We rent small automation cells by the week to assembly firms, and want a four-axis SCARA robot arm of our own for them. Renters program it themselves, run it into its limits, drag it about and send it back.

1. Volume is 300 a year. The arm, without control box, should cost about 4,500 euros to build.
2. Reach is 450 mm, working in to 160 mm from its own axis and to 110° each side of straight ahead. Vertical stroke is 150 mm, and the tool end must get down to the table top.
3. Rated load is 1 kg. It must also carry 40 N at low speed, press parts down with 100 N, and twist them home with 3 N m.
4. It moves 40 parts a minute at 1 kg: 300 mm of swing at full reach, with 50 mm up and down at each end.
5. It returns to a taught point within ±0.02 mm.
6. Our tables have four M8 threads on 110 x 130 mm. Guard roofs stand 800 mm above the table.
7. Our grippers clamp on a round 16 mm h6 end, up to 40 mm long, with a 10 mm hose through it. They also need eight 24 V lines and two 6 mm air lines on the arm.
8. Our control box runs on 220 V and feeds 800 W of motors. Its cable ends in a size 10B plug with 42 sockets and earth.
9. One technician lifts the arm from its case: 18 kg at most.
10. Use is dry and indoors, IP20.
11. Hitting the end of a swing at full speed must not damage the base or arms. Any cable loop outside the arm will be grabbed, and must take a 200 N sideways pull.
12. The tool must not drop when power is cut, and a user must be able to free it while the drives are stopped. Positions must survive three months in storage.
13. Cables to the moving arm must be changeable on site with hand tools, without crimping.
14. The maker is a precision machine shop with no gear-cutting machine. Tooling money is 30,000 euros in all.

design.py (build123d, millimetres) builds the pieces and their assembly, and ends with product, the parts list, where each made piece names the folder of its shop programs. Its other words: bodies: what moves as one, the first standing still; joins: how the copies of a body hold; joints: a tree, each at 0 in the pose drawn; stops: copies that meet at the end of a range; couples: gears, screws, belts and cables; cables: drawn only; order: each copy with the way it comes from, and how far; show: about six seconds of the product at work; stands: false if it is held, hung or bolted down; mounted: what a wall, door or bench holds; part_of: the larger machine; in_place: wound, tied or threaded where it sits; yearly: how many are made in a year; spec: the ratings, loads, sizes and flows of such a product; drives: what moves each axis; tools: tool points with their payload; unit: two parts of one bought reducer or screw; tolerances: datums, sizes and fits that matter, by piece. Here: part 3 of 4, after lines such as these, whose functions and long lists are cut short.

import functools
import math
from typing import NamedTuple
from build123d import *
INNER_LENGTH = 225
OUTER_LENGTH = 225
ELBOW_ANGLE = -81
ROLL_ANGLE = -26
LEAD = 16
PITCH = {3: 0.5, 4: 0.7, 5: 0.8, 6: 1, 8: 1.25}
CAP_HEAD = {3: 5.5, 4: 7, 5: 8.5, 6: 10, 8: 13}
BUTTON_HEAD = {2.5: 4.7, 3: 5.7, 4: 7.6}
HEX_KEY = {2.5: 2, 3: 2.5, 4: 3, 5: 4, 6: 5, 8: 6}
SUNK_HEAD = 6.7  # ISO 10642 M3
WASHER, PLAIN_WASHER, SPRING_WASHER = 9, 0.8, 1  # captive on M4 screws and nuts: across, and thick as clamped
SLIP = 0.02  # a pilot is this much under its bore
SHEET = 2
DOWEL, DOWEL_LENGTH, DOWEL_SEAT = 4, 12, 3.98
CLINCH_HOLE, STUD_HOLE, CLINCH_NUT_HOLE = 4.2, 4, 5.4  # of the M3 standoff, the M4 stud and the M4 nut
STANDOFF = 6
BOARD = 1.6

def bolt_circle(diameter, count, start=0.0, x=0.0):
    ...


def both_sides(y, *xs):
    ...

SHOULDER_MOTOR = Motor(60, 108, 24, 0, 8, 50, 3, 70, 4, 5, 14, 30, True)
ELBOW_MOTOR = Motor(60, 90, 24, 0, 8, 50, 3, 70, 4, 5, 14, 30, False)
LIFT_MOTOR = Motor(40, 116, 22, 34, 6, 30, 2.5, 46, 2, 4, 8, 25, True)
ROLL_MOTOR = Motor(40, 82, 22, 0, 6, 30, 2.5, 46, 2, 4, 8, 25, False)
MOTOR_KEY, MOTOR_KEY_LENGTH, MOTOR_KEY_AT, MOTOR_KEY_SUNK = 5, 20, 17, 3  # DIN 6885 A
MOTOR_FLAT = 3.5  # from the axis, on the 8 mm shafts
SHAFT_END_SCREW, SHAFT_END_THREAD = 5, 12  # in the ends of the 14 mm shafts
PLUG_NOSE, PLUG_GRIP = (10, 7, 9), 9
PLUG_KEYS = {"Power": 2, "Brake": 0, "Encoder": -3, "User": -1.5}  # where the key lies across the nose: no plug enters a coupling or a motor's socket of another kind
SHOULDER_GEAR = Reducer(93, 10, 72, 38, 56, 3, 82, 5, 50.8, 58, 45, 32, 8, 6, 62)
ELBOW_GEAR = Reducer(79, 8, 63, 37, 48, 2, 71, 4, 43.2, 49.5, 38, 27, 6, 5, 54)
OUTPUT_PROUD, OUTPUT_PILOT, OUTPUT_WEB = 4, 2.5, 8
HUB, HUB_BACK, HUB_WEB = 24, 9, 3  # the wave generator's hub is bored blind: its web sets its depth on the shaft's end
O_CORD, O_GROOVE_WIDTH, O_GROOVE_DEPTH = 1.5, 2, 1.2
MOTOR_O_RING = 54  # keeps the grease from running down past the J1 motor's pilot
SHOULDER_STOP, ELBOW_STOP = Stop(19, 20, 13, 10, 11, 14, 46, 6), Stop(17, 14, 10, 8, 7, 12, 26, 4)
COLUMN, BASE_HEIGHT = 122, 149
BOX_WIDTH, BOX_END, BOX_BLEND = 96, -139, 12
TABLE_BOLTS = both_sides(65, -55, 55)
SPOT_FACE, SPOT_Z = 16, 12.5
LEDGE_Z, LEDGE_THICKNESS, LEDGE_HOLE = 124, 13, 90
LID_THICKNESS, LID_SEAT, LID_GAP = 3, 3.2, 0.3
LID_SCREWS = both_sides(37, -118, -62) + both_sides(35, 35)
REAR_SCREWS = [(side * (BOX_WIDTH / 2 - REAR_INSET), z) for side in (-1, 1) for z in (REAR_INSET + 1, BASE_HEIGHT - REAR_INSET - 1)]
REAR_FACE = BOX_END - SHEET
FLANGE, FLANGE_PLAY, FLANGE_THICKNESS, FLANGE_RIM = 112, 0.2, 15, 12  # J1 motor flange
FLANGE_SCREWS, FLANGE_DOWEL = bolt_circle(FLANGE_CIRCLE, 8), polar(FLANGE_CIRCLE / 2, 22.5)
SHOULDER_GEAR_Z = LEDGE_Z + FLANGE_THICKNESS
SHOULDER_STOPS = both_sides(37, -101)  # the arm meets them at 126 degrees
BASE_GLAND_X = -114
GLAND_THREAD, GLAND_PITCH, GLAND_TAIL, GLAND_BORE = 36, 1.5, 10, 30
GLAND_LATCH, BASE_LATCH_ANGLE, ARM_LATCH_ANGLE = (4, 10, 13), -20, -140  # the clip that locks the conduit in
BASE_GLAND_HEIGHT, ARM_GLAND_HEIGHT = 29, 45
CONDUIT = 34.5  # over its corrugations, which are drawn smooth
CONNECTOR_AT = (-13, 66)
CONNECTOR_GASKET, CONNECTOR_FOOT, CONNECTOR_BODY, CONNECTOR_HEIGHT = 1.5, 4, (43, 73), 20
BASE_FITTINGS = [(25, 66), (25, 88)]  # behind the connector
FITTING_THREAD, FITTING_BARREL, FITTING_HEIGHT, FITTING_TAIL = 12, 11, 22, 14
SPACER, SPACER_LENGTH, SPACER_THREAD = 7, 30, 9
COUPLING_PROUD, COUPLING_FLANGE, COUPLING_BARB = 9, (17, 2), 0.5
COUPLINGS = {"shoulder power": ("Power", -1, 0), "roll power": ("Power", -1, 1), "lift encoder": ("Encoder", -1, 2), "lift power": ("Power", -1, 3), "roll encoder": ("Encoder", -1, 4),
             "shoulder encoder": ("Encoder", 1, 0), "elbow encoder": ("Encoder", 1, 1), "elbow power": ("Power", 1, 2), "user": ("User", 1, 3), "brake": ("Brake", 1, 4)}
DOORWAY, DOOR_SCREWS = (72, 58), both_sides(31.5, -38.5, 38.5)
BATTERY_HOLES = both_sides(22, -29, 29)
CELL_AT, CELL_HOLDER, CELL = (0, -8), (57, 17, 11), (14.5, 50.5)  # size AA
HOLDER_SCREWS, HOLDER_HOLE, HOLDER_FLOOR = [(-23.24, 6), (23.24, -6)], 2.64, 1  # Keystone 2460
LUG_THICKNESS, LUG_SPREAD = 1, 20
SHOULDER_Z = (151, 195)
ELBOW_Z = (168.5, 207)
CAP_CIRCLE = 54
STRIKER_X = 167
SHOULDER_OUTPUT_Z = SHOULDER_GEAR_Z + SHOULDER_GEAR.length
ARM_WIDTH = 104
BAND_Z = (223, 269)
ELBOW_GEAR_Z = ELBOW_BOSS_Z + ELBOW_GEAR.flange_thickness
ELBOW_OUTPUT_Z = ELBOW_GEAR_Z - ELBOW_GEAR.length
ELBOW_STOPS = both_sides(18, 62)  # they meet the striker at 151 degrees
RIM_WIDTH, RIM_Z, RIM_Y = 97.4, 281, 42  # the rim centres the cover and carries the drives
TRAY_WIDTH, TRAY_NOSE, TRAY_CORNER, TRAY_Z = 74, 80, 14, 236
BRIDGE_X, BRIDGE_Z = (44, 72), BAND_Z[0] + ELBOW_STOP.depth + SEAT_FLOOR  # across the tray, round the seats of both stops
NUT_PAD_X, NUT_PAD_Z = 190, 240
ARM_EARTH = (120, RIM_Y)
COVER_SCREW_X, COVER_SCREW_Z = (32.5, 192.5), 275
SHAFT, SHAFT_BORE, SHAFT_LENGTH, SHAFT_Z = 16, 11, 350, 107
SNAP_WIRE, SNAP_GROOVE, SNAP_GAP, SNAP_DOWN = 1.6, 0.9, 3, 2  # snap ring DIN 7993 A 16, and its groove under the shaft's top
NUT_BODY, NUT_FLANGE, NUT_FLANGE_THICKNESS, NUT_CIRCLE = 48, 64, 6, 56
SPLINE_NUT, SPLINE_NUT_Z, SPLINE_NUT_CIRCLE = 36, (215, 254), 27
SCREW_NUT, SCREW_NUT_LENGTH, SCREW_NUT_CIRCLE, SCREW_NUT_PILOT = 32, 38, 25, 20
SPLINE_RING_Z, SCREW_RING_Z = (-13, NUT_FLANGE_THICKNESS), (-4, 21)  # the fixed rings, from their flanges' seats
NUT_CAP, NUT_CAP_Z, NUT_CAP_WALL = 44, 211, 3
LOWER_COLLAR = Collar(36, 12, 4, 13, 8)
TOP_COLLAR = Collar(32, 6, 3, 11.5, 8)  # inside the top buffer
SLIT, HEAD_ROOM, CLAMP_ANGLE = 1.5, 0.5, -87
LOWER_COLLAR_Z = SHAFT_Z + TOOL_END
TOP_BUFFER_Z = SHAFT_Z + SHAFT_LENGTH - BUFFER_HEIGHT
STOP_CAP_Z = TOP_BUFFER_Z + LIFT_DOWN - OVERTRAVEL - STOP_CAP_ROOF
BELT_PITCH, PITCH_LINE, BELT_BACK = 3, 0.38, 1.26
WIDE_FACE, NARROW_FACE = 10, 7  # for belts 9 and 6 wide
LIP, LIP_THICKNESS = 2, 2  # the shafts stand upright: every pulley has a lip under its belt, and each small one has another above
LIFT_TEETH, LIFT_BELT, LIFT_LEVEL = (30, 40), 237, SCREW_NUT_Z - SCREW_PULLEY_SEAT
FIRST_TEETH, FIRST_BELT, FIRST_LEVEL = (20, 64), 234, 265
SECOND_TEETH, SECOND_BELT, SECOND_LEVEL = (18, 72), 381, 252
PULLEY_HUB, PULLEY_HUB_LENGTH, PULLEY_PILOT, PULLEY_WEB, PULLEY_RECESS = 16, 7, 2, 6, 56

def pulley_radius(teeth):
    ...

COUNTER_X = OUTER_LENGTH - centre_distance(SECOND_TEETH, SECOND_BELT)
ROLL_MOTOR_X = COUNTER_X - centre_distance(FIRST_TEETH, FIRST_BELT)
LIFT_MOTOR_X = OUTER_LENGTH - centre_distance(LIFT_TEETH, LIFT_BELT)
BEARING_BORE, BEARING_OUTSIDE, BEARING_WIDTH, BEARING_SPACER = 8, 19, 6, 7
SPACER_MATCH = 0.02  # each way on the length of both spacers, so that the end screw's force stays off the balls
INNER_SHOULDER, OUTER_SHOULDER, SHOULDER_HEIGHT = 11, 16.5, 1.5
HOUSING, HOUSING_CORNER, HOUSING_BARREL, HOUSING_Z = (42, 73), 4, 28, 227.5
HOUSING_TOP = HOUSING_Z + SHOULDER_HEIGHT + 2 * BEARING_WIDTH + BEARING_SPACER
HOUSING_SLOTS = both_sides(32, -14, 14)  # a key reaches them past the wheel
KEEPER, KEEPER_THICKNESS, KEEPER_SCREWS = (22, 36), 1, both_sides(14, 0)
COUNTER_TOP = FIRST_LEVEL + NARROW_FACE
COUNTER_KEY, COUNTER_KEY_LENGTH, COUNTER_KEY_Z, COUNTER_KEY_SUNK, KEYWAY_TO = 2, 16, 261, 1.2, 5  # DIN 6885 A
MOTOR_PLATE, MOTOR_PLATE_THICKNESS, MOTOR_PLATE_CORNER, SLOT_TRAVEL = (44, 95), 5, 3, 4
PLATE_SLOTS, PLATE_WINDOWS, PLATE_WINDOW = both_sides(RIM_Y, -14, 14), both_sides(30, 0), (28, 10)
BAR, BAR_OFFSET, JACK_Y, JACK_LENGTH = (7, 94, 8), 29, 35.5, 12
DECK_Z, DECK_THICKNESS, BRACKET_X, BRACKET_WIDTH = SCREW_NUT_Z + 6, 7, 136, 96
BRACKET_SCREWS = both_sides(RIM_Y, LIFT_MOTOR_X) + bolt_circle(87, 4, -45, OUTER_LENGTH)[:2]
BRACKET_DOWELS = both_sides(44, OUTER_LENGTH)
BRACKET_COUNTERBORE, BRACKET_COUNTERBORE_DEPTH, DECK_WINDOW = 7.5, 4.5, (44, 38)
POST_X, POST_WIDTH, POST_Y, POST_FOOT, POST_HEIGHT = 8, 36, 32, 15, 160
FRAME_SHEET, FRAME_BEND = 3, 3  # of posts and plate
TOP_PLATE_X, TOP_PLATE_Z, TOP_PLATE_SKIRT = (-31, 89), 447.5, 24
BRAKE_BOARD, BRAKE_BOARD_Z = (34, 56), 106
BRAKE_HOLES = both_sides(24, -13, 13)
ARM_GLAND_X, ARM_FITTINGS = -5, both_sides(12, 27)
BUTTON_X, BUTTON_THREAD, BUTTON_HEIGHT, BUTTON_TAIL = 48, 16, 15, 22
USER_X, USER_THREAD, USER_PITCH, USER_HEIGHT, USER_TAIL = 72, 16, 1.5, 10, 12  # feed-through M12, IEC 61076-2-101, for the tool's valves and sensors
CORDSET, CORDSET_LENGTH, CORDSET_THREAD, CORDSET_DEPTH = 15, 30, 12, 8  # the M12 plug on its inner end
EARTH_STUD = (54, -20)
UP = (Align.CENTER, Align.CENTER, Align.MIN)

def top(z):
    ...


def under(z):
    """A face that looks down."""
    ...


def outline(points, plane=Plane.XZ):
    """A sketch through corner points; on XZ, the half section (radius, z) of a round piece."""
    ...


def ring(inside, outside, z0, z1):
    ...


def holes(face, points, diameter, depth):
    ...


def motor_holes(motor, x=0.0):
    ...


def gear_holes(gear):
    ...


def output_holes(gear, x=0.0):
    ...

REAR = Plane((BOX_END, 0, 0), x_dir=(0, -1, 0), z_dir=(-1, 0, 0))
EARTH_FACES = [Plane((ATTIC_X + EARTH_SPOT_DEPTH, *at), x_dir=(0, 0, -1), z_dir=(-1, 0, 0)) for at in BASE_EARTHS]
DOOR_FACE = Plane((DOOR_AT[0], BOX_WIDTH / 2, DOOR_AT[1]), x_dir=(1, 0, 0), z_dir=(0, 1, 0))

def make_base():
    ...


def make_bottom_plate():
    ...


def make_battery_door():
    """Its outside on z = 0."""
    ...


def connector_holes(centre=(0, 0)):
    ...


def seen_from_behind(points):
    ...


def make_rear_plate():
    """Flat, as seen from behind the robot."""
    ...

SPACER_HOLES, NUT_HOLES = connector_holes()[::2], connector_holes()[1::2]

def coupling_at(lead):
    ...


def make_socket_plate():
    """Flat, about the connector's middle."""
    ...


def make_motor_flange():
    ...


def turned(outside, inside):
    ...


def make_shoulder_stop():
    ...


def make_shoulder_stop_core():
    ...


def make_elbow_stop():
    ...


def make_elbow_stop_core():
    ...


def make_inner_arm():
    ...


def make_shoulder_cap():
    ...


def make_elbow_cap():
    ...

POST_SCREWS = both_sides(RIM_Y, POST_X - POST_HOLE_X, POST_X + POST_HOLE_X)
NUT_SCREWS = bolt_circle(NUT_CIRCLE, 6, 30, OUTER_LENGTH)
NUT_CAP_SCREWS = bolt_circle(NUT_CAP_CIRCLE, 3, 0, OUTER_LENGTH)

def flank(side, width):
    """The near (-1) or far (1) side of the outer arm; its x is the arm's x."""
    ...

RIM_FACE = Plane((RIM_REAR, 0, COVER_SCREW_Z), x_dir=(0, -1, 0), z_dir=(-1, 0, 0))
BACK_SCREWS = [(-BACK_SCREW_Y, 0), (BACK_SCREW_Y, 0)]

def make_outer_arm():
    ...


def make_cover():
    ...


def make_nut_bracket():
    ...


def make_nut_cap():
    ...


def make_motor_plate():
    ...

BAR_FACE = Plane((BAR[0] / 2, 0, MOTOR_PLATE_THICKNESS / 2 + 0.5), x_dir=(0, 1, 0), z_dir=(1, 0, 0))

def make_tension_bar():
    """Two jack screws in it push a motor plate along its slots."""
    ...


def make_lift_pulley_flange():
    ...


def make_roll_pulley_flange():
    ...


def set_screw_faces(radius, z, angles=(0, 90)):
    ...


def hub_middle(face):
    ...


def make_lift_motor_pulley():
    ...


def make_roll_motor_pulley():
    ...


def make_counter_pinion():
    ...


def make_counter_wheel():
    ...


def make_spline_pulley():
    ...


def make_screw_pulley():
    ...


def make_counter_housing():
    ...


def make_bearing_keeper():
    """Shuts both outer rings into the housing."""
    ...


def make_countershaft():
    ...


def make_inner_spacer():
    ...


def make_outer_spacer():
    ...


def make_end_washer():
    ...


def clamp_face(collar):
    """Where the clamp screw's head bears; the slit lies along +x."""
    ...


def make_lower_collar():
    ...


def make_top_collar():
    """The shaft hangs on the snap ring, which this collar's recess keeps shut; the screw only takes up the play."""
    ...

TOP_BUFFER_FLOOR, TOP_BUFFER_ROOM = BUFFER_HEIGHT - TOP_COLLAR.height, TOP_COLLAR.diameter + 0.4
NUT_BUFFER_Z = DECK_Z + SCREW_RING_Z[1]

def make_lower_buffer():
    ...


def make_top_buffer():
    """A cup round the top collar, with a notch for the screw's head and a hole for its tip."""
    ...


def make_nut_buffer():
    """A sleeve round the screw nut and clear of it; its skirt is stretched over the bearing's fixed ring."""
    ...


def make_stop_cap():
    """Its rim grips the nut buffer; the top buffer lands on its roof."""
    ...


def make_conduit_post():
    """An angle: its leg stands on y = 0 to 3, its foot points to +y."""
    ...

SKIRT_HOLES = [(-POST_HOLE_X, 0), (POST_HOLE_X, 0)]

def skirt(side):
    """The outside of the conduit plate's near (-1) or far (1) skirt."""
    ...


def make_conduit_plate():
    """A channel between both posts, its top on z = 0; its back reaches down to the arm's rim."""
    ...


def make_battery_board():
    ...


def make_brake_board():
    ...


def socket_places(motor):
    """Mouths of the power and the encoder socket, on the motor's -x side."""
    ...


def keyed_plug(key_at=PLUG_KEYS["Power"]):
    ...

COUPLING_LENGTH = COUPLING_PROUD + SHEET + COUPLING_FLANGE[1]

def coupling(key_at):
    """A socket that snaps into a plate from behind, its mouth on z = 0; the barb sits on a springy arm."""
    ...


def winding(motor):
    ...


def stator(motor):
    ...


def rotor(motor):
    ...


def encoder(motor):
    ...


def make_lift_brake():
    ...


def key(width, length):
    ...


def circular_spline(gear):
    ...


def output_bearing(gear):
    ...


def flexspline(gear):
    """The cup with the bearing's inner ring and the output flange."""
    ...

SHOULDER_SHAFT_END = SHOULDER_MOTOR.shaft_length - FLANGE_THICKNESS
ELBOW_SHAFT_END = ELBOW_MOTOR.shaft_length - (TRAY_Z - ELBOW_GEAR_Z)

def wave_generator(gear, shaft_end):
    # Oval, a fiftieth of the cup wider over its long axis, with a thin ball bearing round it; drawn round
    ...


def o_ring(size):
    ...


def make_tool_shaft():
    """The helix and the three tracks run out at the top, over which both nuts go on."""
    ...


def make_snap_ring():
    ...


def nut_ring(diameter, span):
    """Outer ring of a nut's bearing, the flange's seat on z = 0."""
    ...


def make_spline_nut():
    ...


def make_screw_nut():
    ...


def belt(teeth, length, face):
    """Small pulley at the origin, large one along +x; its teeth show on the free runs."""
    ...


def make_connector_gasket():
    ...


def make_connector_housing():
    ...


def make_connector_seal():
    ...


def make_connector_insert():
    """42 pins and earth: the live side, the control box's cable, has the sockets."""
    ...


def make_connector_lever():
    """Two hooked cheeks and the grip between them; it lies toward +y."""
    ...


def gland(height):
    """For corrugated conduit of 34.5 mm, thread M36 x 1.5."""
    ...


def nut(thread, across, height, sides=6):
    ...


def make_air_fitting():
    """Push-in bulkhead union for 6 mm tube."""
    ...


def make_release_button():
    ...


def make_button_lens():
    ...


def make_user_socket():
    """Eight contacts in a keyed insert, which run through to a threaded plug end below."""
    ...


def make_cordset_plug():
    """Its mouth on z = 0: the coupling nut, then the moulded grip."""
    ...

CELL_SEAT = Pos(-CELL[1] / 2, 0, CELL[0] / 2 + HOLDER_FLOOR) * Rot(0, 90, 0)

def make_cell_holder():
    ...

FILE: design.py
def make_cell():
    with BuildPart() as cell:
        revolve(outline([(0, 0), (CELL[0] / 2, 0), (CELL[0] / 2, CELL[1] - 1.2), (2.5, CELL[1] - 1.2), (2.5, CELL[1]), (0, CELL[1])]), Axis.Z)
    return cell.part


def make_earth_lug():
    """Its ring has teeth that bite through oxide and zinc."""
    with BuildPart() as lug:
        with BuildSketch():
            Circle(4)
            Rectangle(14, 4, align=(Align.MIN, Align.CENTER))
            Circle(2.15, mode=Mode.SUBTRACT)
            with PolarLocations(2.4, 8, 22.5):
                Rectangle(1.2, 0.6, mode=Mode.SUBTRACT)
        extrude(amount=LUG_THICKNESS)
        with Locations((11, 0, 0)):
            Box(6, 4, 4, align=UP)
    return lug.part


# ================================================================ bought: standard parts
def hex_socket(z, across, depth):
    with BuildSketch(top(z)) as socket_plan:
        RegularPolygon(across / 2, 6, major_radius=False)
    extrude(socket_plan.sketch, -depth, mode=Mode.SUBTRACT)


def shank(size, length):
    return [(0, -length), (size * 0.38, -length), (size / 2, size * 0.12 - length)]


@functools.cache
def cap_screw(size, length):
    head = CAP_HEAD[size] / 2
    with BuildPart() as screw:
        revolve(outline([*shank(size, length), (size / 2, 0), (head, 0), (head, size * 0.9), (head * 0.9, size), (0, size)]), Axis.Z)
        hex_socket(size, HEX_KEY[size], size * 0.55)
    return screw.part


@functools.cache
def washer_screw(length, washer):
    """An M4 cap screw with a captive washer of that thickness, whose underside is z = 0."""
    plain = cap_screw(4, length)
    with BuildPart() as screw:
        Cylinder(WASHER / 2, washer, align=UP)
        with Locations((0, 0, washer)):
            add(plain)
    return screw.part


@functools.cache
def button_screw(size, length):
    head = BUTTON_HEAD[size] / 2
    with BuildPart() as screw:
        revolve(outline([*shank(size, length), (size / 2, 0), (head, 0), (head, size * 0.08), (head * 0.9, size * 0.22), (head * 0.68, size * 0.42), (head * 0.41, size * 0.55), (0, size * 0.55)]), Axis.Z)
        hex_socket(size * 0.55, HEX_KEY[size] - 0.5, size * 0.33)
    return screw.part


@functools.cache
def sunk_screw(length):
    with BuildPart() as screw:
        revolve(outline([*shank(3, length), (1.5, 1.5 - SUNK_HEAD / 2), (SUNK_HEAD / 2, 0), (0, 0)]), Axis.Z)
        hex_socket(0, 2, 1.3)
    return screw.part


@functools.cache
def set_screw(size, length):
    with BuildPart() as screw:
        revolve(outline([*shank(size, length), (size / 2, 0), (0, 0)]), Axis.Z)
        hex_socket(0, size / 2, 1.9)
    return screw.part


def make_dowel():
    with BuildPart() as pin:
        Cylinder(DOWEL / 2, DOWEL_LENGTH, align=UP)
        chamfer(pin.edges().filter_by(GeomType.CIRCLE), 0.4)
    return pin.part


def bush(inside, outside, z0, z1):
    with BuildPart() as plain:
        revolve(outline(ring(inside, outside, z0, z1)), Axis.Z)
    return plain.part


def make_spacer():
    with BuildPart() as spacer:
        with BuildSketch():
            RegularPolygon(SPACER / 2, 6, major_radius=False)
        extrude(amount=SPACER_LENGTH)
        for end in (under(0), top(SPACER_LENGTH)):
            holes(end, [(0, 0)], 4, SPACER_THREAD)
    return spacer.part


def make_clinch_nut():
    return turned([(CLINCH_NUT_HOLE / 2, -0.9), (CLINCH_NUT_HOLE / 2, 0), (3.95, 0), (3.95, 2)], [(2, 2), (2, -0.9)])


def make_earth_nut():
    plain = nut(4, 7, 3.2)
    with BuildPart() as locking:
        revolve(outline(ring(4.3, WASHER, 0, SPRING_WASHER)), Axis.Z)
        with Locations((0, 0, SPRING_WASHER)):
            add(plain)
    return locking.part


def make_earth_stud():
    with BuildPart() as stud:
        Cylinder(STUD_HOLE / 2, 10, align=UP)
    return stud.part


# ================================================================ places
FLIP = Rot(180, 0, 0)
ARM = Pos(INNER_LENGTH, 0, 0) * Rot(0, 0, ELBOW_ANGLE)
QUILL = ARM * Pos(OUTER_LENGTH, 0, 0)
TOOL = QUILL * Rot(0, 0, ROLL_ANGLE)
COUNTER = ARM * Pos(COUNTER_X, 0, 0)
J1_MOTOR, J1_GEAR = Pos(0, 0, LEDGE_Z), Pos(0, 0, SHOULDER_GEAR_Z)
J2_MOTOR, J2_GEAR = ARM * Pos(0, 0, TRAY_Z) * FLIP, ARM * Pos(0, 0, ELBOW_GEAR_Z) * FLIP
J2_OUTPUT = Pos(INNER_LENGTH, 0, ELBOW_GEAR_Z) * FLIP
LIFT_PLATE, ROLL_PLATE = ARM * Pos(LIFT_MOTOR_X, 0, DECK_Z), ARM * Pos(ROLL_MOTOR_X, 0, RIM_Z)
J3_MOTOR = LIFT_PLATE * Pos(0, 0, MOTOR_PLATE_THICKNESS) * FLIP
J4_MOTOR = ROLL_PLATE * Pos(0, 0, MOTOR_PLATE_THICKNESS) * Rot(0, 0, 180) * FLIP
LIFT_PULLEY, ROLL_PULLEY = ARM * Pos(LIFT_MOTOR_X, 0, LIFT_LEVEL), ARM * Pos(ROLL_MOTOR_X, 0, FIRST_LEVEL) * Rot(0, 0, 180)
BARS = [plate * Pos(BAR_OFFSET, 0, 0) for plate in (ROLL_PLATE, LIFT_PLATE)]
PANEL = REAR.offset(SHEET).location
CONNECTOR = PANEL * Pos(*seen_from_behind([CONNECTOR_AT])[0])
SOCKET_PLATE = Plane((BOX_END + SPACER_LENGTH, *CONNECTOR_AT), x_dir=(0, 1, 0), z_dir=(1, 0, 0)).location
MOUTHS = {lead: SOCKET_PLATE * Pos(*coupling_at(lead), SHEET + COUPLING_PROUD) * Rot(0, 0, 90 - 90 * column) for lead, (_, column, _) in COUPLINGS.items()}  # latches outward
KINDS = {kind: [MOUTHS[lead] for lead in COUPLINGS if COUPLINGS[lead][0] == kind] for kind in PLUG_KEYS}
LID = Pos(0, 0, LID_SEAT - LID_THICKNESS)
BATTERY_DOOR = DOOR_FACE.location * FLIP
BATTERY = BATTERY_DOOR * Pos(0, 0, SHEET + STANDOFF)
HOLDER = BATTERY * Pos(*CELL_AT, BOARD)
POSTS = [ARM * Pos(POST_X, 0, RIM_Z) * Rot(0, 0, angle) * Pos(0, POST_Y, 0) for angle in (0, 180)]
BRAKE = POSTS[0] * Plane((0, STANDOFF, BRAKE_BOARD_Z), x_dir=(-1, 0, 0), z_dir=(0, 1, 0)).location
TOP_PLATE = ARM * Pos(0, 0, TOP_PLATE_Z)
SKIRT_SCREWS = [TOP_PLATE * skirt(side).location * Pos(*p) for side in (-1, 1) for p in SKIRT_HOLES]
LOWER_CLAMP = TOOL * Pos(0, 0, LOWER_COLLAR_Z) * Rot(0, 0, CLAMP_ANGLE)
TOP_CUP = TOOL * Pos(0, 0, TOP_BUFFER_Z) * Rot(0, 0, CLAMP_ANGLE)
TOP_CLAMP = TOP_CUP * Pos(0, 0, TOP_BUFFER_FLOOR)
BEARING_Z = [HOUSING_Z + SHOULDER_HEIGHT, HOUSING_TOP - BEARING_WIDTH]
MOTORS = [(J1_MOTOR, SHOULDER_MOTOR), (J2_MOTOR, ELBOW_MOTOR), (J3_MOTOR, LIFT_MOTOR), (J4_MOTOR, ROLL_MOTOR)]
PLUGS = [place * mouth for place, motor in MOTORS for mouth in socket_places(motor)]
FITTINGS = [PANEL * Pos(*p) for p in seen_from_behind(BASE_FITTINGS)] + [TOP_PLATE * Pos(*p) for p in ARM_FITTINGS]
LUGS = [EARTH_FACES[0].location, ARM * Pos(*ARM_EARTH, RIM_Z) * Rot(0, 0, 180), TOP_PLATE * Pos(*EARTH_STUD, -FRAME_SHEET) * Rot(0, 0, 180) * FLIP,
        EARTH_FACES[1].location * Rot(0, 0, LUG_SPREAD), EARTH_FACES[1].location * Pos(0, 0, LUG_THICKNESS) * Rot(0, 0, -LUG_SPREAD)]
CORDSET_PLUG = TOP_PLATE * Pos(USER_X, 0, -USER_TAIL)


def on(face, points, piece, frame=Location()):
    """Copies of a piece that stand on a face."""
    return [frame * face.location * Pos(*p) * piece for p in points]


def each(places, piece):
    return [place * piece for place in places]


if __name__ == "__main__":
    assembly = Compound(children=[
        Location() * make_base(),  # Base-1
        *on(top(SPOT_Z), TABLE_BOLTS, cap_screw(8, SPOT_Z)),  # Table bolt
        LID * make_bottom_plate(),  # Bottom plate-1
        *on(under(0), LID_SCREWS, sunk_screw(10), LID),  # Bottom screw
        BATTERY_DOOR * make_battery_door(),  # Battery door-1
        *on(DOOR_FACE, DOOR_SCREWS, button_screw(3, 8)),  # Door screw
        *on(top(0), BATTERY_HOLES, bush(3, CLINCH_HOLE, 0, SHEET + STANDOFF), BATTERY_DOOR),  # Battery standoff
        BATTERY * make_battery_board(),  # Battery board-1
        *on(top(BOARD), BATTERY_HOLES, button_screw(3, 6), BATTERY),  # Battery board screw
        HOLDER * make_cell_holder(),  # Cell holder-1
        *on(top(HOLDER_FLOOR), HOLDER_SCREWS, button_screw(2.5, 6), HOLDER),  # Holder screw
        *each([HOLDER * Pos(*p, -BOARD) * FLIP for p in HOLDER_SCREWS], nut(2.5, 5, 2)),  # Holder nut
        HOLDER * CELL_SEAT * make_cell(),  # Cell-1
        *each(LUGS, make_earth_lug()),  # Earth lug
        *each([LUGS[k] * Pos(0, 0, LUG_THICKNESS) for k in (0, 1, 4)], washer_screw(10, SPRING_WASHER)),  # Earth screw
        REAR.location * make_rear_plate(),  # Rear plate-1

        *on(top(0), REAR_SCREWS, cap_screw(4, 10), PANEL),  # Rear screw
        CONNECTOR * make_connector_gasket(),  # Connector gasket-1
        CONNECTOR * make_connector_housing(),  # Connector housing-1
        CONNECTOR * make_connector_seal(),  # Connector seal-1
        CONNECTOR * make_connector_insert(),  # Connector insert-1
        *each([CONNECTOR, CONNECTOR * Rot(0, 0, 180)], make_connector_lever()),  # Connector lever
        *on(top(CONNECTOR_GASKET + CONNECTOR_FOOT), connector_holes(), button_screw(4, 12), CONNECTOR),  # Connector screw
        *on(top(-SPACER_LENGTH), NUT_HOLES, nut(4, 7, 3.2), SOCKET_PLATE),  # Connector nut
        *on(top(-SPACER_LENGTH), SPACER_HOLES, make_spacer(), SOCKET_PLATE),  # Spacer
        SOCKET_PLATE * make_socket_plate(),  # Socket plate-1
        *on(top(SHEET), SPACER_HOLES, button_screw(4, 8), SOCKET_PLATE),  # Socket plate screw
        *each(KINDS["Power"], coupling(PLUG_KEYS["Power"])),  # Power coupling
        *each(KINDS["Power"], keyed_plug(PLUG_KEYS["Power"])),  # Power plug
        *each(KINDS["Brake"], coupling(PLUG_KEYS["Brake"])),  # Brake coupling
        *each(KINDS["Brake"], keyed_plug(PLUG_KEYS["Brake"])),  # Brake plug
        *each(KINDS["Encoder"], coupling(PLUG_KEYS["Encoder"])),  # Encoder coupling
        *each(KINDS["Encoder"], keyed_plug(PLUG_KEYS["Encoder"])),  # Encoder plug
        *each(KINDS["User"], coupling(PLUG_KEYS["User"])),  # User coupling
        *each(KINDS["User"], keyed_plug(PLUG_KEYS["User"])),  # User plug
        *each(FITTINGS, make_air_fitting()),  # Air fitting
        *each([place * Pos(0, 0, -wall) * FLIP for place, wall in zip(FITTINGS, (SHEET, SHEET, FRAME_SHEET, FRAME_SHEET))], nut(FITTING_THREAD, 14, 4)),  # Fitting nut
        Pos(BASE_GLAND_X, 0, BASE_HEIGHT) * Rot(0, 0, BASE_LATCH_ANGLE) * gland(BASE_GLAND_HEIGHT),  # Base gland-1
        *on(top(BASE_HEIGHT), SHOULDER_STOPS, make_shoulder_stop()),  # Shoulder stop
        *on(top(BASE_HEIGHT), SHOULDER_STOPS, make_shoulder_stop_core()),  # Shoulder stop core
        *each([Pos(*FLANGE_DOWEL, LEDGE_Z - DOWEL_LENGTH / 2), *(ARM * Pos(*p, RIM_Z - DOWEL_LENGTH / 2) for p in BRACKET_DOWELS)], make_dowel()),  # Dowel
        J1_MOTOR * make_motor_flange(),  # Motor flange-1
        *on(top(FLANGE_RIM), FLANGE_SCREWS, cap_screw(4, 20), J1_MOTOR),  # Flange screw
        J1_MOTOR * stator(SHOULDER_MOTOR),  # Shoulder stator-1
        J1_MOTOR * rotor(SHOULDER_MOTOR),  # Shoulder rotor-1
        J1_MOTOR * encoder(SHOULDER_MOTOR),  # Shoulder encoder-1
        *on(under(-SHOULDER_MOTOR.ear), motor_holes(SHOULDER_MOTOR), cap_screw(5, 16), J1_MOTOR),  # Shoulder motor screw
        *each([place * Pos(SHOULDER_MOTOR.shaft / 2 - MOTOR_KEY_SUNK, 0, MOTOR_KEY_AT) for place in (J1_MOTOR, J2_MOTOR)], key(MOTOR_KEY, MOTOR_KEY_LENGTH)),  # Motor key
        J1_GEAR * wave_generator(SHOULDER_GEAR, SHOULDER_SHAFT_END),  # Shoulder wave generator-1
        *each([place * Pos(0, 0, motor.shaft_length + HUB_WEB) for place, motor in MOTORS[:2]], cap_screw(SHAFT_END_SCREW, 12)),  # Hub screw
        J1_GEAR * Pos(0, 0, -O_GROOVE_DEPTH / 2) * o_ring(SHOULDER_GEAR.o_ring),  # Shoulder O-ring-1
        J1_MOTOR * Pos(0, 0, O_GROOVE_DEPTH / 2) * o_ring(MOTOR_O_RING),  # Motor O-ring-1
        J1_GEAR * circular_spline(SHOULDER_GEAR),  # Shoulder circular spline-1
        J1_GEAR * output_bearing(SHOULDER_GEAR),  # Shoulder output bearing-1
        J1_GEAR * flexspline(SHOULDER_GEAR),  # Shoulder flexspline-1
        *on(top(SHOULDER_GEAR.flange_thickness), gear_holes(SHOULDER_GEAR), cap_screw(5, 20), J1_GEAR),  # Shoulder reducer screw
        Location() * make_inner_arm(),  # Inner arm-1
        *on(top(SHOULDER_OUTPUT_Z + OUTPUT_WEB), output_holes(SHOULDER_GEAR), cap_screw(6, 16)),  # Shoulder output screw
        Pos(0, 0, SHOULDER_Z[1] - SHEET) * make_shoulder_cap(),  # Shoulder cap-1
        *on(top(SHOULDER_Z[1]), bolt_circle(CAP_CIRCLE, 3), button_screw(4, 8)),  # Shoulder cap screw
        Pos(STRIKER_X, 0, ELBOW_Z[1]) * cap_screw(8, 12),  # Striker-1
        *on(under(ELBOW_OUTPUT_Z - OUTPUT_WEB), output_holes(ELBOW_GEAR, INNER_LENGTH), cap_screw(5, 16)),  # Elbow output screw
        Pos(INNER_LENGTH, 0, ELBOW_Z[0]) * make_elbow_cap(),  # Elbow cap-1
        *on(under(ELBOW_Z[0]), bolt_circle(CAP_CIRCLE, 3, 0, INNER_LENGTH), button_screw(4, 8)),  # Elbow cap screw
        J2_OUTPUT * flexspline(ELBOW_GEAR),  # Elbow flexspline-1
        J2_GEAR * output_bearing(ELBOW_GEAR),  # Elbow output bearing-1
        J2_GEAR * circular_spline(ELBOW_GEAR),  # Elbow circular spline-1
        J2_GEAR * wave_generator(ELBOW_GEAR, ELBOW_SHAFT_END),  # Elbow wave generator-1
        J2_GEAR * Pos(0, 0, -O_GROOVE_DEPTH / 2) * o_ring(ELBOW_GEAR.o_ring),  # Elbow O-ring-1
        *on(top(ELBOW_GEAR.flange_thickness), gear_holes(ELBOW_GEAR), cap_screw(4, 16), J2_GEAR),  # Elbow reducer screw
        ARM * make_outer_arm(),  # Outer arm-1
        *on(under(BAND_Z[0]), ELBOW_STOPS, make_elbow_stop(), ARM),  # Elbow stop
        *on(under(BAND_Z[0]), ELBOW_STOPS, make_elbow_stop_core(), ARM),  # Elbow stop core
        *on(top(BRIDGE_Z), ELBOW_STOPS, cap_screw(ELBOW_STOP.screw, 12), ARM),  # Stop screw
        J2_MOTOR * stator(ELBOW_MOTOR),  # Elbow stator-1
        J2_MOTOR * rotor(ELBOW_MOTOR),  # Elbow rotor-1
        J2_MOTOR * encoder(ELBOW_MOTOR),  # Elbow encoder-1
        *on(under(-ELBOW_MOTOR.ear), motor_holes(ELBOW_MOTOR), cap_screw(5, 16), J2_MOTOR),  # Elbow motor screw
        QUILL * Pos(0, 0, NUT_PAD_Z) * nut_ring(SPLINE_NUT - SLIP, SPLINE_RING_Z),  # Spline nut bearing-1
        TOOL * Pos(0, 0, NUT_PAD_Z) * make_spline_nut(),  # Spline nut-1
        *on(top(NUT_PAD_Z + NUT_FLANGE_THICKNESS), NUT_SCREWS, button_screw(4, 12), ARM),  # Spline bearing screw
        TOOL * Pos(0, 0, SECOND_LEVEL) * make_spline_pulley(),  # Spline pulley-1
        *on(top(SECOND_LEVEL + PULLEY_PILOT + PULLEY_WEB), bolt_circle(SPLINE_NUT_CIRCLE, 6), cap_screw(4, 12), TOOL),  # Spline pulley screw
        QUILL * Pos(0, 0, NUT_CAP_Z) * make_nut_cap(),  # Nut cap-1
        *on(under(BAND_Z[0]), NUT_CAP_SCREWS, sunk_screw(8), ARM),  # Nut cap screw
        COUNTER * Pos(0, 0, HOUSING_Z) * make_counter_housing(),  # Counter housing-1
        *on(top(HOUSING_TOP), HOUSING_SLOTS, washer_screw(20, PLAIN_WASHER), COUNTER),  # Housing screw
        COUNTER * Pos(0, 0, HOUSING_TOP) * make_bearing_keeper(),  # Bearing keeper-1
        *on(top(HOUSING_TOP + KEEPER_THICKNESS), KEEPER_SCREWS, button_screw(3, 6), COUNTER),  # Keeper screw
        *each([COUNTER * Pos(0, 0, z) for z in BEARING_Z], bush(12, BEARING_OUTSIDE, 0, BEARING_WIDTH)),  # Bearing outer ring
        *each([COUNTER * Pos(0, 0, z) for z in BEARING_Z], bush(BEARING_BORE, 11.5, 0, BEARING_WIDTH)),  # Bearing inner ring
        COUNTER * Pos(0, 0, BEARING_Z[0] + BEARING_WIDTH) * make_outer_spacer(),  # Outer spacer-1
        COUNTER * Pos(0, 0, BEARING_Z[0] + BEARING_WIDTH) * make_inner_spacer(),  # Inner spacer-1
        COUNTER * Pos(0, 0, HOUSING_Z) * make_countershaft(),  # Countershaft-1
        COUNTER * Pos(BEARING_BORE / 2 - COUNTER_KEY_SUNK, 0, COUNTER_KEY_Z) * key(COUNTER_KEY, COUNTER_KEY_LENGTH),  # Counter key-1
        COUNTER * Pos(0, 0, SECOND_LEVEL) * make_counter_pinion(),  # Counter pinion-1
        COUNTER * Pos(0, 0, FIRST_LEVEL) * make_counter_wheel(),  # Counter wheel-1
        COUNTER * Pos(0, 0, COUNTER_TOP) * make_end_washer(),  # End washer-1
        COUNTER * Pos(0, 0, COUNTER_TOP + SHEET) * cap_screw(3, 8),  # End screw-1
        COUNTER * Pos(0, 0, SECOND_LEVEL) * belt(SECOND_TEETH, SECOND_BELT, WIDE_FACE),  # Second roll belt-1
        ARM * Pos(ROLL_MOTOR_X, 0, FIRST_LEVEL) * belt(FIRST_TEETH, FIRST_BELT, NARROW_FACE),  # First roll belt-1
        *each([ROLL_PLATE, LIFT_PLATE], make_motor_plate()),  # Motor plate
        *on(top(MOTOR_PLATE_THICKNESS), PLATE_SLOTS, washer_screw(12, PLAIN_WASHER), ROLL_PLATE),  # Roll plate screw
        *on(top(MOTOR_PLATE_THICKNESS), PLATE_SLOTS, washer_screw(12, PLAIN_WASHER), LIFT_PLATE),  # Lift plate screw
        *each(BARS, make_tension_bar()),  # Tension bar
        *each([bar * Pos(*p, BAR[2]) for bar in BARS for p in both_sides(RIM_Y, 0)], cap_screw(3, 16)),  # Bar screw
        *each([bar * BAR_FACE.location * Pos(y, 0, JACK_LENGTH + MOTOR_PLATE[0] / 2 - BAR_OFFSET - BAR[0] / 2) for bar in BARS for y in (-JACK_Y, JACK_Y)], set_screw(3, JACK_LENGTH)),  # Jack screw
        J4_MOTOR * stator(ROLL_MOTOR),  # Roll stator-1
        J4_MOTOR * rotor(ROLL_MOTOR),  # Roll rotor-1
        J4_MOTOR * encoder(ROLL_MOTOR),  # Roll encoder-1
        *each([J4_MOTOR * Pos(*p, -ROLL_MOTOR.ear) * FLIP for p in motor_holes(ROLL_MOTOR)], cap_screw(4, 10)),  # Roll motor screw
        ROLL_PULLEY * make_roll_motor_pulley(),  # Roll motor pulley-1
        ROLL_PULLEY * make_roll_pulley_flange(),  # Roll pulley flange-1
        *each([ROLL_PULLEY * face.location for face in set_screw_faces(MOTOR_FLAT + 4, hub_middle(NARROW_FACE))], set_screw(3, 4)),  # Roll set screw
        ARM * make_nut_bracket(),  # Nut bracket-1
        *on(top(DECK_Z - BRACKET_COUNTERBORE_DEPTH), BRACKET_SCREWS, cap_screw(4, 16), ARM),  # Bracket screw
        QUILL * Pos(0, 0, DECK_Z) * nut_ring(SCREW_NUT, SCREW_RING_Z),  # Screw nut bearing-1
        QUILL * Pos(0, 0, DECK_Z) * make_screw_nut(),  # Screw nut-1
        QUILL * Pos(0, 0, NUT_BUFFER_Z) * make_nut_buffer(),  # Nut buffer-1
        QUILL * Pos(0, 0, STOP_CAP_Z) * make_stop_cap(),  # Stop cap-1
        *on(top(DECK_Z + NUT_FLANGE_THICKNESS), NUT_SCREWS, cap_screw(4, 12), ARM),  # Screw bearing screw
        QUILL * Pos(0, 0, LIFT_LEVEL) * make_screw_pulley(),  # Screw pulley-1
        *on(under(LIFT_LEVEL - LIP_THICKNESS), bolt_circle(SCREW_NUT_CIRCLE, 6), cap_screw(3, 20), QUILL),  # Screw pulley screw
        LIFT_PULLEY * belt(LIFT_TEETH, LIFT_BELT, WIDE_FACE),  # Lift belt-1
        J3_MOTOR * stator(LIFT_MOTOR),  # Lift stator-1
        J3_MOTOR * rotor(LIFT_MOTOR),  # Lift rotor-1
        J3_MOTOR * make_lift_brake(),  # Lift brake-1
        J3_MOTOR * encoder(LIFT_MOTOR),  # Lift encoder-1
        *each([J3_MOTOR * Pos(*p, -LIFT_MOTOR.ear) * FLIP for p in motor_holes(LIFT_MOTOR)], cap_screw(4, 10)),  # Lift motor screw
        LIFT_PULLEY * make_lift_motor_pulley(),  # Lift motor pulley-1
        LIFT_PULLEY * make_lift_pulley_flange(),  # Lift pulley flange-1
        *each([LIFT_PULLEY * face.location for face in set_screw_faces(MOTOR_FLAT + 4, hub_middle(WIDE_FACE))], set_screw(3, 4)),  # Lift set screw
        *each(PLUGS[::2], keyed_plug(PLUG_KEYS["Power"])),  # Motor plug
        *each(PLUGS[1::2], keyed_plug(PLUG_KEYS["Encoder"])),  # Motor encoder plug
        TOOL * Pos(0, 0, SHAFT_Z) * make_tool_shaft(),  # Tool shaft-1
        LOWER_CLAMP * make_lower_collar(),  # Lower collar-1
        LOWER_CLAMP * clamp_face(LOWER_COLLAR).location * cap_screw(LOWER_COLLAR.screw, 20),  # Lower clamp screw-1
        TOOL * Pos(0, 0, LOWER_COLLAR_Z + LOWER_COLLAR.height) * make_lower_buffer(),  # Lower buffer-1
        TOP_CUP * make_top_buffer(),  # Top buffer-1
        TOP_CLAMP * make_top_collar(),  # Top collar-1
        TOP_CLAMP * clamp_face(TOP_COLLAR).location * cap_screw(TOP_COLLAR.screw, 20),  # Top clamp screw-1
        TOP_CLAMP * Pos(0, 0, TOP_COLLAR.height - SNAP_DOWN) * make_snap_ring(),  # Snap ring-1
        *each(POSTS, make_conduit_post()),  # Conduit post
        *on(top(RIM_Z + FRAME_SHEET), POST_SCREWS, cap_screw(4, 10), ARM),  # Post screw
        *on(top(-STANDOFF), BRAKE_HOLES, bush(3, CLINCH_HOLE, 0, STANDOFF), BRAKE),  # Brake standoff
        BRAKE * make_brake_board(),  # Brake board-1
        *on(top(BOARD), BRAKE_HOLES, button_screw(3, 6), BRAKE),  # Brake board screw
        TOP_PLATE * make_conduit_plate(),  # Conduit plate-1
        *each([place * Pos(0, 0, -FRAME_SHEET) * FLIP for place in SKIRT_SCREWS], make_clinch_nut()),  # Clinch nut
        *each([place * Pos(0, 0, FRAME_SHEET) for place in SKIRT_SCREWS], button_screw(4, 10)),  # Conduit plate screw
        *on(RIM_FACE.offset(FRAME_SHEET), BACK_SCREWS, button_screw(3, 8), ARM),  # Back screw
        TOP_PLATE * Pos(*EARTH_STUD) * FLIP * make_earth_stud(),  # Earth stud-1
        LUGS[2] * Pos(0, 0, LUG_THICKNESS) * make_earth_nut(),  # Earth nut-1
        TOP_PLATE * Pos(ARM_GLAND_X, 0, 0) * Rot(0, 0, ARM_LATCH_ANGLE) * gland(ARM_GLAND_HEIGHT),  # Swivel gland-1
        TOP_PLATE * Pos(ARM_GLAND_X, 0, -FRAME_SHEET) * FLIP * nut(GLAND_THREAD, 43, 6, 8),  # Gland nut-1
        TOP_PLATE * Pos(BUTTON_X, 0, 0) * make_release_button(),  # Release button-1
        TOP_PLATE * Pos(BUTTON_X, 0, 0) * make_button_lens(),  # Button lens-1
        TOP_PLATE * Pos(BUTTON_X, 0, -FRAME_SHEET) * FLIP * nut(BUTTON_THREAD, 19, 3),  # Button nut-1
        TOP_PLATE * Pos(USER_X, 0, 0) * make_user_socket(),  # User socket-1
        TOP_PLATE * Pos(USER_X, 0, -FRAME_SHEET) * FLIP * nut(USER_THREAD, 19, 3),  # User socket nut-1
        CORDSET_PLUG * make_cordset_plug(),  # Cordset plug-1
        ARM * make_cover(),  # Cover-1
        *each([ARM * flank(side, ARM_WIDTH).location * Pos(x, 0) for side in (-1, 1) for x in COVER_SCREW_X], button_screw(4, 10)),  # Cover screw
    ])

# ================================================================ harness
def spot(frame, *point):
    return (frame * Pos(*point)).position


def way(frame, *direction):
    return (spot(frame, *direction) - frame.position).normalized()


def through(body, frame, *stations):
    """Points of a cable on one body, each as (x, y, z) and direction in a frame."""
    return [[body, list(spot(frame, *at)), list(way(frame, *towards))] for at, towards in stations]


WORLD = Location()
RISE, FALL, AHEAD, BACK = (0, 0, 1), (0, 0, -1), (1, 0, 0), (-1, 0, 0)
# The conduit's arch: body, x, z and its lean from the upright toward +x.
ARCH = [("base", -114, 176, -5), ("base", -144, 366, 0), ("base", -101, 530, 35), ("inner arm", 66, 613, 90), ("inner arm", 184, 560, 142)]


def in_conduit(u=0.0, v=0.0):
    """Through the arch, u ahead of its middle at the base and v beside it, to the mouth of the swivel gland."""
    arch = [through(body, Pos(x, 0, z) * Rot(0, lean, 0), ((u, v, 0), RISE))[0] for body, x, z, lean in ARCH]
    return arch + through("outer arm", TOP_PLATE, ((*at_swivel(u, v), ARM_GLAND_HEIGHT - 6), FALL))


def at_swivel(u, v):
    offset = spot(Rot(0, 0, -ELBOW_ANGLE), -u, v, 0)
    return ARM_GLAND_X + offset.X, offset.Y


def laid(frame, start, points, end, step=3):
    """From the last station of start to the first of end, in one smooth run through points of a frame."""
    (body, begin, leaving), (_, finish, arriving) = start[-1], end[0]
    run = Edge.make_spline([Vector(begin), *(spot(frame, *p) for p in points), Vector(finish)], tangents=[Vector(leaving), Vector(arriving)], scale=False)
    count = math.ceil(run.length / step)
    return start + [[body, list(run @ (k / count)), list(run % (k / count))] for k in range(1, count)] + end


def reverse(stations):
    return [[body, at, [-c for c in towards]] for body, at, towards in stations[::-1]]


def from_pin(y, z):
    """Out of the back of the connector's insert."""
    return through("base", WORLD, ((REAR_FACE - CONNECTOR_GASKET, CONNECTOR_AT[0] + y, CONNECTOR_AT[1] + z), AHEAD))


def from_plug(lead, aside=0.0):
    return through("base", SOCKET_PLATE, ((coupling_at(lead)[0] + aside, coupling_at(lead)[1], SHEET + COUPLING_PROUD + PLUG_GRIP), RISE))


def to_motor(body, plug):
    return through(body, PLUGS[plug], ((0, 0, PLUG_GRIP), FALL))


def from_fitting(body, k):
    return through(body, FITTINGS[k], ((0, 0, -FITTING_TAIL + 4), FALL), ((0, 0, -FITTING_TAIL), FALL))


def to_lug(body, k):
    return through(body, LUGS[k], ((14, 0, 2.5), BACK))


def to_brake_board(plug):
    x, y = BRAKE_PLUGS[plug]
    return through("outer arm", BRAKE, ((x - 6, y, BOARD + PLUG_HEIGHT), AHEAD), ((x, y, BOARD + PLUG_HEIGHT), AHEAD))


def cable(kind, stations):
    return {"d": kind[0], "finish": kind[1], "through": stations}


def pigtail(lead):
    """From the insert to the back of its coupling."""
    _, column, row = COUPLINGS[lead]
    return from_pin(column * PIN_COLUMN, PIN_ROW + row * PIN_PITCH) + through("base", MOUTHS[lead], ((0, 0, -COUPLING_LENGTH), RISE))


def in_loom(lead, start, end):
    """Round its loop in the base, through both glands and the conduit, and on under the cover."""
    (u, v), loop, run = LOOM[lead]
    lower = through("base", WORLD, *[((BASE_GLAND_X + u, v, BASE_HEIGHT + z), RISE) for z in (-GLAND_TAIL, GLAND_TAIL)])
    upper = through("outer arm", TOP_PLATE, ((*at_swivel(u, v), -GLAND_TAIL), FALL))
    return laid(WORLD, start, loop, lower) + in_conduit(u, v) + laid(ARM, upper, run, end)


THICK_POWER, POWER, SIGNAL, USER, BRAKE_SUPPLY = (6, "orange rubber"), (5, "orange rubber"), (5, "grey rubber"), (5, "black rubber"), (4, "black rubber")
AIR, EARTH, PAIR, BACKUP = (6, "blue plastic"), (3, "green rubber"), (3, "black rubber"), (2, "red rubber")
PIN_COLUMN, PIN_ROW, PIN_PITCH, EARTH_PIN, BACKUP_ASIDE = 8, -23, 11, (0, -30), 4.5
BATTERY_PLUGS = [(x, 15) for x in (-18, -6, 6, 18)]
BRAKE_PLUGS = {"supply": (-10, 13), "button": (-10, 0.5), "coil": (-10, -12)}
PLUG_HEIGHT = 3
# The loom is made up on the bench, with a plug or a lug at each end of each lead, and each plug bears the name of its axis
# Each lead's place in the conduit, its loop in the base and its run under the cover
LOOM = {
    "elbow power": ((0, 10.5), [(-73, -1, 66), (-61, 10, 84), (-64, 16, 93), (-92, 21, 109)], [(-31, 7, 347)]),
    "elbow encoder": ((6.5, 8.5), [(-57, -6, 71), (-53, -5, 87), (-58, -2, 103), (-99, 7, 122)], [(-18, -6, 410)]),
    "lift power": ((-4, -10.5), [(-66, -23, 90), (-66, -24, 102), (-74, -24, 112), (-108, -18, 118)], [(25, 1, 411), (52, -1, 389), (91, -2, 361)]),
    "lift encoder": ((2.5, -11), [(-65, -21, 65), (-57, -17, 78), (-60, -14, 89), (-91, -16, 106)], [(34, -19, 409), (65, -15, 405), (86, -8, 404)]),
    "roll power": ((8, -7.5), [(-58, -32, 61), (-59, -35, 89), (-84, -20, 110), (-94, -16, 116)], [(25, -6, 402), (78, -8, 370)]),
    "roll encoder": ((-9, -6.5), [(-72, -20, 98), (-74, -12, 118), (-88, -7, 123), (-105, -8, 120), (-118, -8, 126)], [(17, 12, 414), (52, 12, 398)]),
    "brake": ((-7, 8.5), [(-71, 4, 94), (-70, 13, 104), (-82, 18, 113), (-112, 8, 122)], [(-7, 8, 420), (37, 16, 409), (34, 39, 401)]),
    "user": ((-4.5, 3.6), [(-73, -4, 81), (-68, -8, 97), (-79, -11, 110), (-104, -7, 112), (-111, -2, 116)], [(3, 13, 415), (67, 1, 392)]),
    "plate earth": ((11, 1), [(-68, -18, 96), (-73, -17, 93), (-93, 1, 107)], [(-5, -11, 430), (19, -19, 430)]),
    "arm earth": ((-11, 2), [(-68, -3, 98), (-101, 4, 106), (-120, 4, 124)], [(4, 17, 417), (54, 33, 344), (84, 39, 304)]),
    "lower air": ((3, 1.5), [(-82, 18, 56), (-68, 15, 68), (-72, 12, 94), (-92, 9, 107)], [(-11, -5, 387), (11, -9, 375), (28, -11, 385)]),
    "upper air": ((-3.2, -2.5), [(-66, 32, 80), (-55, 19, 88), (-60, 4, 99), (-86, -2, 109)], [(-2, 2, 379), (18, 16, 371), (34, 24, 390)]),
}
SHOULDER_LOOPS = {
    "shoulder power": [(-48, 10, 46), (-46, 32, 77), (-64, 31, 88), (-77, 23, 85), (-81, 11, 73)],
    "shoulder encoder": [(-65, 8, 37), (-66, 33, 31), (-86, 35, 17), (-93, 16, 12), (-83, 1, 18)],
}
# The backup leads branch off in the encoders' plugs, so that they stay on when those are drawn; their loops also let the battery door come out
BACKUP_LOOPS = {
    "roll encoder": [(-53, 8, 67), (-64, 14, 52), (-96, 9, 52), (-105, 14, 66)],
    "lift encoder": [(-48, -22, 81), (-39, -13, 76), (-47, 2, 64), (-85, 14, 67)],
    "elbow encoder": [(-45, 9, 57), (-38, 6, 69), (-39, 3, 77), (-53, 1, 84)],
    "shoulder encoder": [(-63, 14, 26), (-41, 23, 28), (-26, 25, 54), (-53, 17, 74)],
}
EARTH_LOOP = [(-102, 18, 22), (-54, 24, 11), (-41, 31, 27), (-44, 32, 49), (-54, 9, 82)]
BUTTON_RUN, COIL_RUN = [(44, 13, 409), (41, 24, 401)], [(50, 37, 373)]
# Each plugged lead's cable, and where it ends
LEADS = {
    "shoulder power": (THICK_POWER, to_motor("base", 0)), "shoulder encoder": (SIGNAL, to_motor("base", 1)),
    "elbow power": (THICK_POWER, to_motor("outer arm", 2)), "elbow encoder": (SIGNAL, to_motor("outer arm", 3)),
    "lift power": (POWER, to_motor("outer arm", 4)), "lift encoder": (SIGNAL, to_motor("outer arm", 5)),
    "roll power": (POWER, to_motor("outer arm", 6)), "roll encoder": (SIGNAL, to_motor("outer arm", 7)),
    "brake": (BRAKE_SUPPLY, to_brake_board("supply")), "user": (USER, through("outer arm", CORDSET_PLUG, ((0, 0, -CORDSET_LENGTH), RISE))),
}
COIL_OUTLET = (-LIFT_MOTOR.frame / 2, -8, 8 - winding(LIFT_MOTOR) - LIFT_MOTOR.brake / 2)

CABLES = [
    cable((CONDUIT, "black corrugated plastic"), in_conduit()),
    *[cable(kind, pigtail(lead)) for lead, (kind, _) in LEADS.items()],
    *[cable(kind, in_loom(lead, from_plug(lead), end) if lead in LOOM else laid(WORLD, from_plug(lead), SHOULDER_LOOPS[lead], end)) for lead, (kind, end) in LEADS.items()],
    cable(PAIR, laid(ARM, through("outer arm", TOP_PLATE, ((BUTTON_X, 0, -BUTTON_TAIL), FALL)), BUTTON_RUN, to_brake_board("button"))),
    cable(PAIR, laid(ARM, through("outer arm", J3_MOTOR, (COIL_OUTLET, BACK)), COIL_RUN, to_brake_board("coil"))),
    cable(EARTH, laid(WORLD, from_pin(*EARTH_PIN), EARTH_LOOP, to_lug("base", 0))),
    cable(EARTH, in_loom("plate earth", reverse(to_lug("base", 3)), to_lug("outer arm", 2))),
    cable(EARTH, in_loom("arm earth", reverse(to_lug("base", 4)), to_lug("outer arm", 1))),
    *[cable(AIR, in_loom(tube, from_fitting("base", k), reverse(from_fitting("outer arm", k + 2)))) for k, tube in enumerate(("lower air", "upper air"))],
    *[cable(BACKUP, laid(WORLD, from_plug(lead, BACKUP_ASIDE), loop, through("base", BATTERY, ((*at, BOARD + 10), FALL), ((*at, BOARD), FALL))))
      for (lead, loop), at in zip(BACKUP_LOOPS.items(), BATTERY_PLUGS)],
]


# ================================================================ product
def made(folder, material, finish):
    return {"folder": folder, "material": material, "finish": finish}


def bought(name, finish=None, grams=None, **more):
    return {"bought": name, **({"finish": finish} if finish else {}), **({"grams": grams} if grams else {}), **more}


def thread(male, size, start, end, pitch=None):
    return {"male": male, "d": size, "pitch": pitch or PITCH[size], "from": list(start), "to": list(end)}


def threads_down(points, size, z, depth):
    return [thread(False, size, (*p, z), (*p, z - depth)) for p in points]


def copies(name, *numbers):
    """copies("Dowel", 3): all three; copies("Dowel", 2, 3): the second to the third."""
    first, last = (1, numbers[0]) if len(numbers) == 1 else numbers
    return [f"{name}-{k}" for k in range(first, last + 1)]


def put(what, towards, travel=30, frame=WORLD):
    return {"put": [what] if isinstance(what, str) else what, "from": list(way(frame, *towards)), "travel": travel}


def first(*what):
    return {"put": list(what)}


def wound(what):
    # The belts are closed loops, dropped slack over their pulleys and then tensioned
    return {"put": [what], "in_place": "wound"}


def motor_parts(axis):
    return [f"{axis} stator-1", f"{axis} rotor-1", f"{axis} encoder-1"] + ["Lift brake-1"] * (axis == "Lift")


AXES = ("Shoulder", "Elbow", "Lift", "Roll")


def motor_plugs(axis):
    number = AXES.index(axis) + 1
    return [f"Motor plug-{number}", f"Motor encoder plug-{number}"]


def gear_parts(axis):
    return [f"{axis} circular spline-1", f"{axis} output bearing-1", f"{axis} flexspline-1"]


def washer_screws(length, washer, kind):
    return bought(f"socket cap screw M4 x {length} with captive {kind}", "zinc steel", round(1.4 + 0.08 * length, 1), threads=[thread(True, 4, (0, 0, 0), (0, 0, washer - length))])


def motor_pieces(axis, name, grams, **shaft):
    return {f"{axis} stator": bought(name, "black paint", grams[0]), f"{axis} rotor": bought(name, "steel", grams[1], **shaft), f"{axis} encoder": bought(name, "dark grey plastic", grams[2])}


def gear_pieces(axis, name, gear, grams):
    return {f"{axis} circular spline": bought(name, "steel", grams[0]), f"{axis} output bearing": bought(name, "blackened steel", grams[1]),
            f"{axis} flexspline": bought(name, "steel", grams[2], threads=threads_down(output_holes(gear), gear.output_screw, gear.length, 10)),
            f"{axis} wave generator": bought(name, "steel", grams[3]),
            f"{axis} O-ring": bought(f"ORING {gear.o_ring}x{O_CORD}", "black rubber", material="rubber NBR")}


def fit(diameter, z, size):
    return {"features": [{"at": [diameter / 2, 0, z], "size": size}]}


def matched_length(spacer):
    wall = sum(spacer) / 4
    return {"datums": [[wall, 0, BEARING_SPACER]], "features": [{"at": [wall, 0, 0], "place": SPACER_MATCH}]}


def hinge(name, on_body, moves, frame, z, **more):
    return {"name": name, "type": "hinge", "on": on_body, "moves": moves, "at": list(spot(frame, 0, 0, z)), "axis": [0, 0, 1], **more}


ALLOY, BRIGHT, URETHANE = "aluminium 6061-T6", "aluminium", "#c9ad55 plastic"
SPLINE_UNIT = "rotary ball screw spline 16 x 16, 350 long, with both nuts on transport sleeves"
PLUG_UNIT = "heavy connector size 10B, male insert, 42 contacts + earth, 250 V 10 A, bulkhead housing with two levers"
LIFT_UNIT = "AC servo motor 220 V 100 W, 0.32 N m, 6500 rpm at most, 40 mm frame, 17 bit absolute encoder, 24 V holding brake"
BUTTON_UNIT = "push button 16 mm, 24 V 3 A, with green lamp"
PLUG_RATINGS = {"Power": "4 contacts, 250 V 10 A", "Brake": "3 contacts, 30 V 3 A", "Encoder": "5 contacts, 30 V 2 A", "User": "8 contacts, 30 V 2 A"}
GLAND_THREADS = [thread(True, GLAND_THREAD, (0, 0, 0), (0, 0, -GLAND_TAIL), GLAND_PITCH)]
END_THREADS = threads_down([(0, 0)], SHAFT_END_SCREW, SHOULDER_MOTOR.shaft_length, SHAFT_END_THREAD)
# Screws and set screws go in with medium threadlocker, except those of the cover, the door and the boards; the earth lugs are locked by their teeth and by spring washers
SCREWS = {
    "ISO4762 M3x8": ["End screw"], "ISO4762 M3x16": ["Bar screw"], "ISO4762 M3x20": ["Screw pulley screw", "Top clamp screw"],
    "ISO4762 M4x10": ["Roll motor screw", "Lift motor screw", "Post screw", "Rear screw"],
    "ISO4762 M4x12": ["Stop screw", "Spline pulley screw", "Screw bearing screw"],
    "ISO4762 M4x16": ["Elbow reducer screw", "Bracket screw"], "ISO4762 M4x20": ["Flange screw", "Lower clamp screw"], "ISO4762 M5x12": ["Hub screw"],
    "ISO4762 M5x16": ["Shoulder motor screw", "Elbow motor screw", "Elbow output screw"], "ISO4762 M5x20": ["Shoulder reducer screw"],
    "ISO4762 M6x16": ["Shoulder output screw"], "ISO4762 M8x12": ["Striker"],
    "ISO7380 M3x6": ["Battery board screw", "Brake board screw", "Keeper screw"], "ISO7380 M3x8": ["Door screw", "Back screw"],
    "ISO7380 M4x8": ["Shoulder cap screw", "Elbow cap screw", "Socket plate screw"], "ISO7380 M4x10": ["Cover screw", "Conduit plate screw"],
    "ISO7380 M4x12": ["Connector screw", "Spline bearing screw"],
    "ISO10642 M3x8": ["Nut cap screw"], "ISO10642 M3x10": ["Bottom screw"],
    "ISO4026 M3x4": ["Roll set screw", "Lift set screw"], "ISO4026 M3x12": ["Jack screw"],
}
SEEN_SCREWS = ["Rear screw", "Connector screw", "Cover screw", "Shoulder cap screw", "Elbow cap screw", "Striker", "Door screw", "Back screw", "Lower clamp screw", "Top clamp screw"]
ROLL_RATIO = FIRST_TEETH[1] / FIRST_TEETH[0] * SECOND_TEETH[1] / SECOND_TEETH[0]
LIFT_RATIO = LIFT_TEETH[1] / LIFT_TEETH[0] * 2000 * math.pi / LEAD  # newtons for a newton metre
SMALL_TORQUE, OVERLOAD, EFFICIENCY = 0.32, 3, 0.85
BELT_PULL = 150  # newtons that a belt 9 wide bears for a moment; the controller holds the roll's peak to it
ROLL_PEAK = BELT_PULL * (pulley_radius(SECOND_TEETH[1]) + PITCH_LINE) / 1000

COUPLED, PLUGGED = ([copy for kind, mouths in KINDS.items() for copy in copies(f"{kind} {part}", len(mouths))] for part in ("coupling", "plug"))
SPINNING = ["Spline nut-1", "Spline pulley-1", *copies("Spline pulley screw", 6)]
SLIDING = ["Tool shaft-1", "Lower collar-1", "Lower clamp screw-1", "Lower buffer-1", "Top buffer-1", "Top collar-1", "Top clamp screw-1", "Snap ring-1"]

product = {
    "name": "Four-axis SCARA robot",
    "yearly": 300,
    "pieces": {
        "Base": made("base", "aluminium A356", BRIGHT),
        "Bottom plate": made("bottom_plate", "aluminium 5052-H32", BRIGHT),
        "Battery door": made("battery_door", "aluminium 5052-H32", BRIGHT),
        "Rear plate": made("rear_plate", "stainless steel 304", "stainless steel"),
        "Socket plate": made("socket_plate", "stainless steel 304", "stainless steel"),
        "Motor flange": made("motor_flange", ALLOY, BRIGHT),
        "Shoulder stop": made("shoulder_stop", "TPU", URETHANE),
        "Shoulder stop core": made("shoulder_stop_core", "alloy steel 42CrMo4", "zinc steel"),
        "Inner arm": made("inner_arm", ALLOY, BRIGHT),
        "Shoulder cap": made("shoulder_cap", "aluminium 5052-H32", BRIGHT),
        "Elbow cap": made("elbow_cap", "aluminium 5052-H32", BRIGHT),
        "Outer arm": made("outer_arm", ALLOY, BRIGHT),
        "Elbow stop": made("elbow_stop", "TPU", URETHANE),
        "Elbow stop core": made("elbow_stop_core", "alloy steel 42CrMo4", "zinc steel"),
        "Cover": made("cover", "ABS V0", "white plastic"),
        "Nut bracket": made("nut_bracket", ALLOY, BRIGHT),
        "Nut cap": made("nut_cap", ALLOY, BRIGHT),
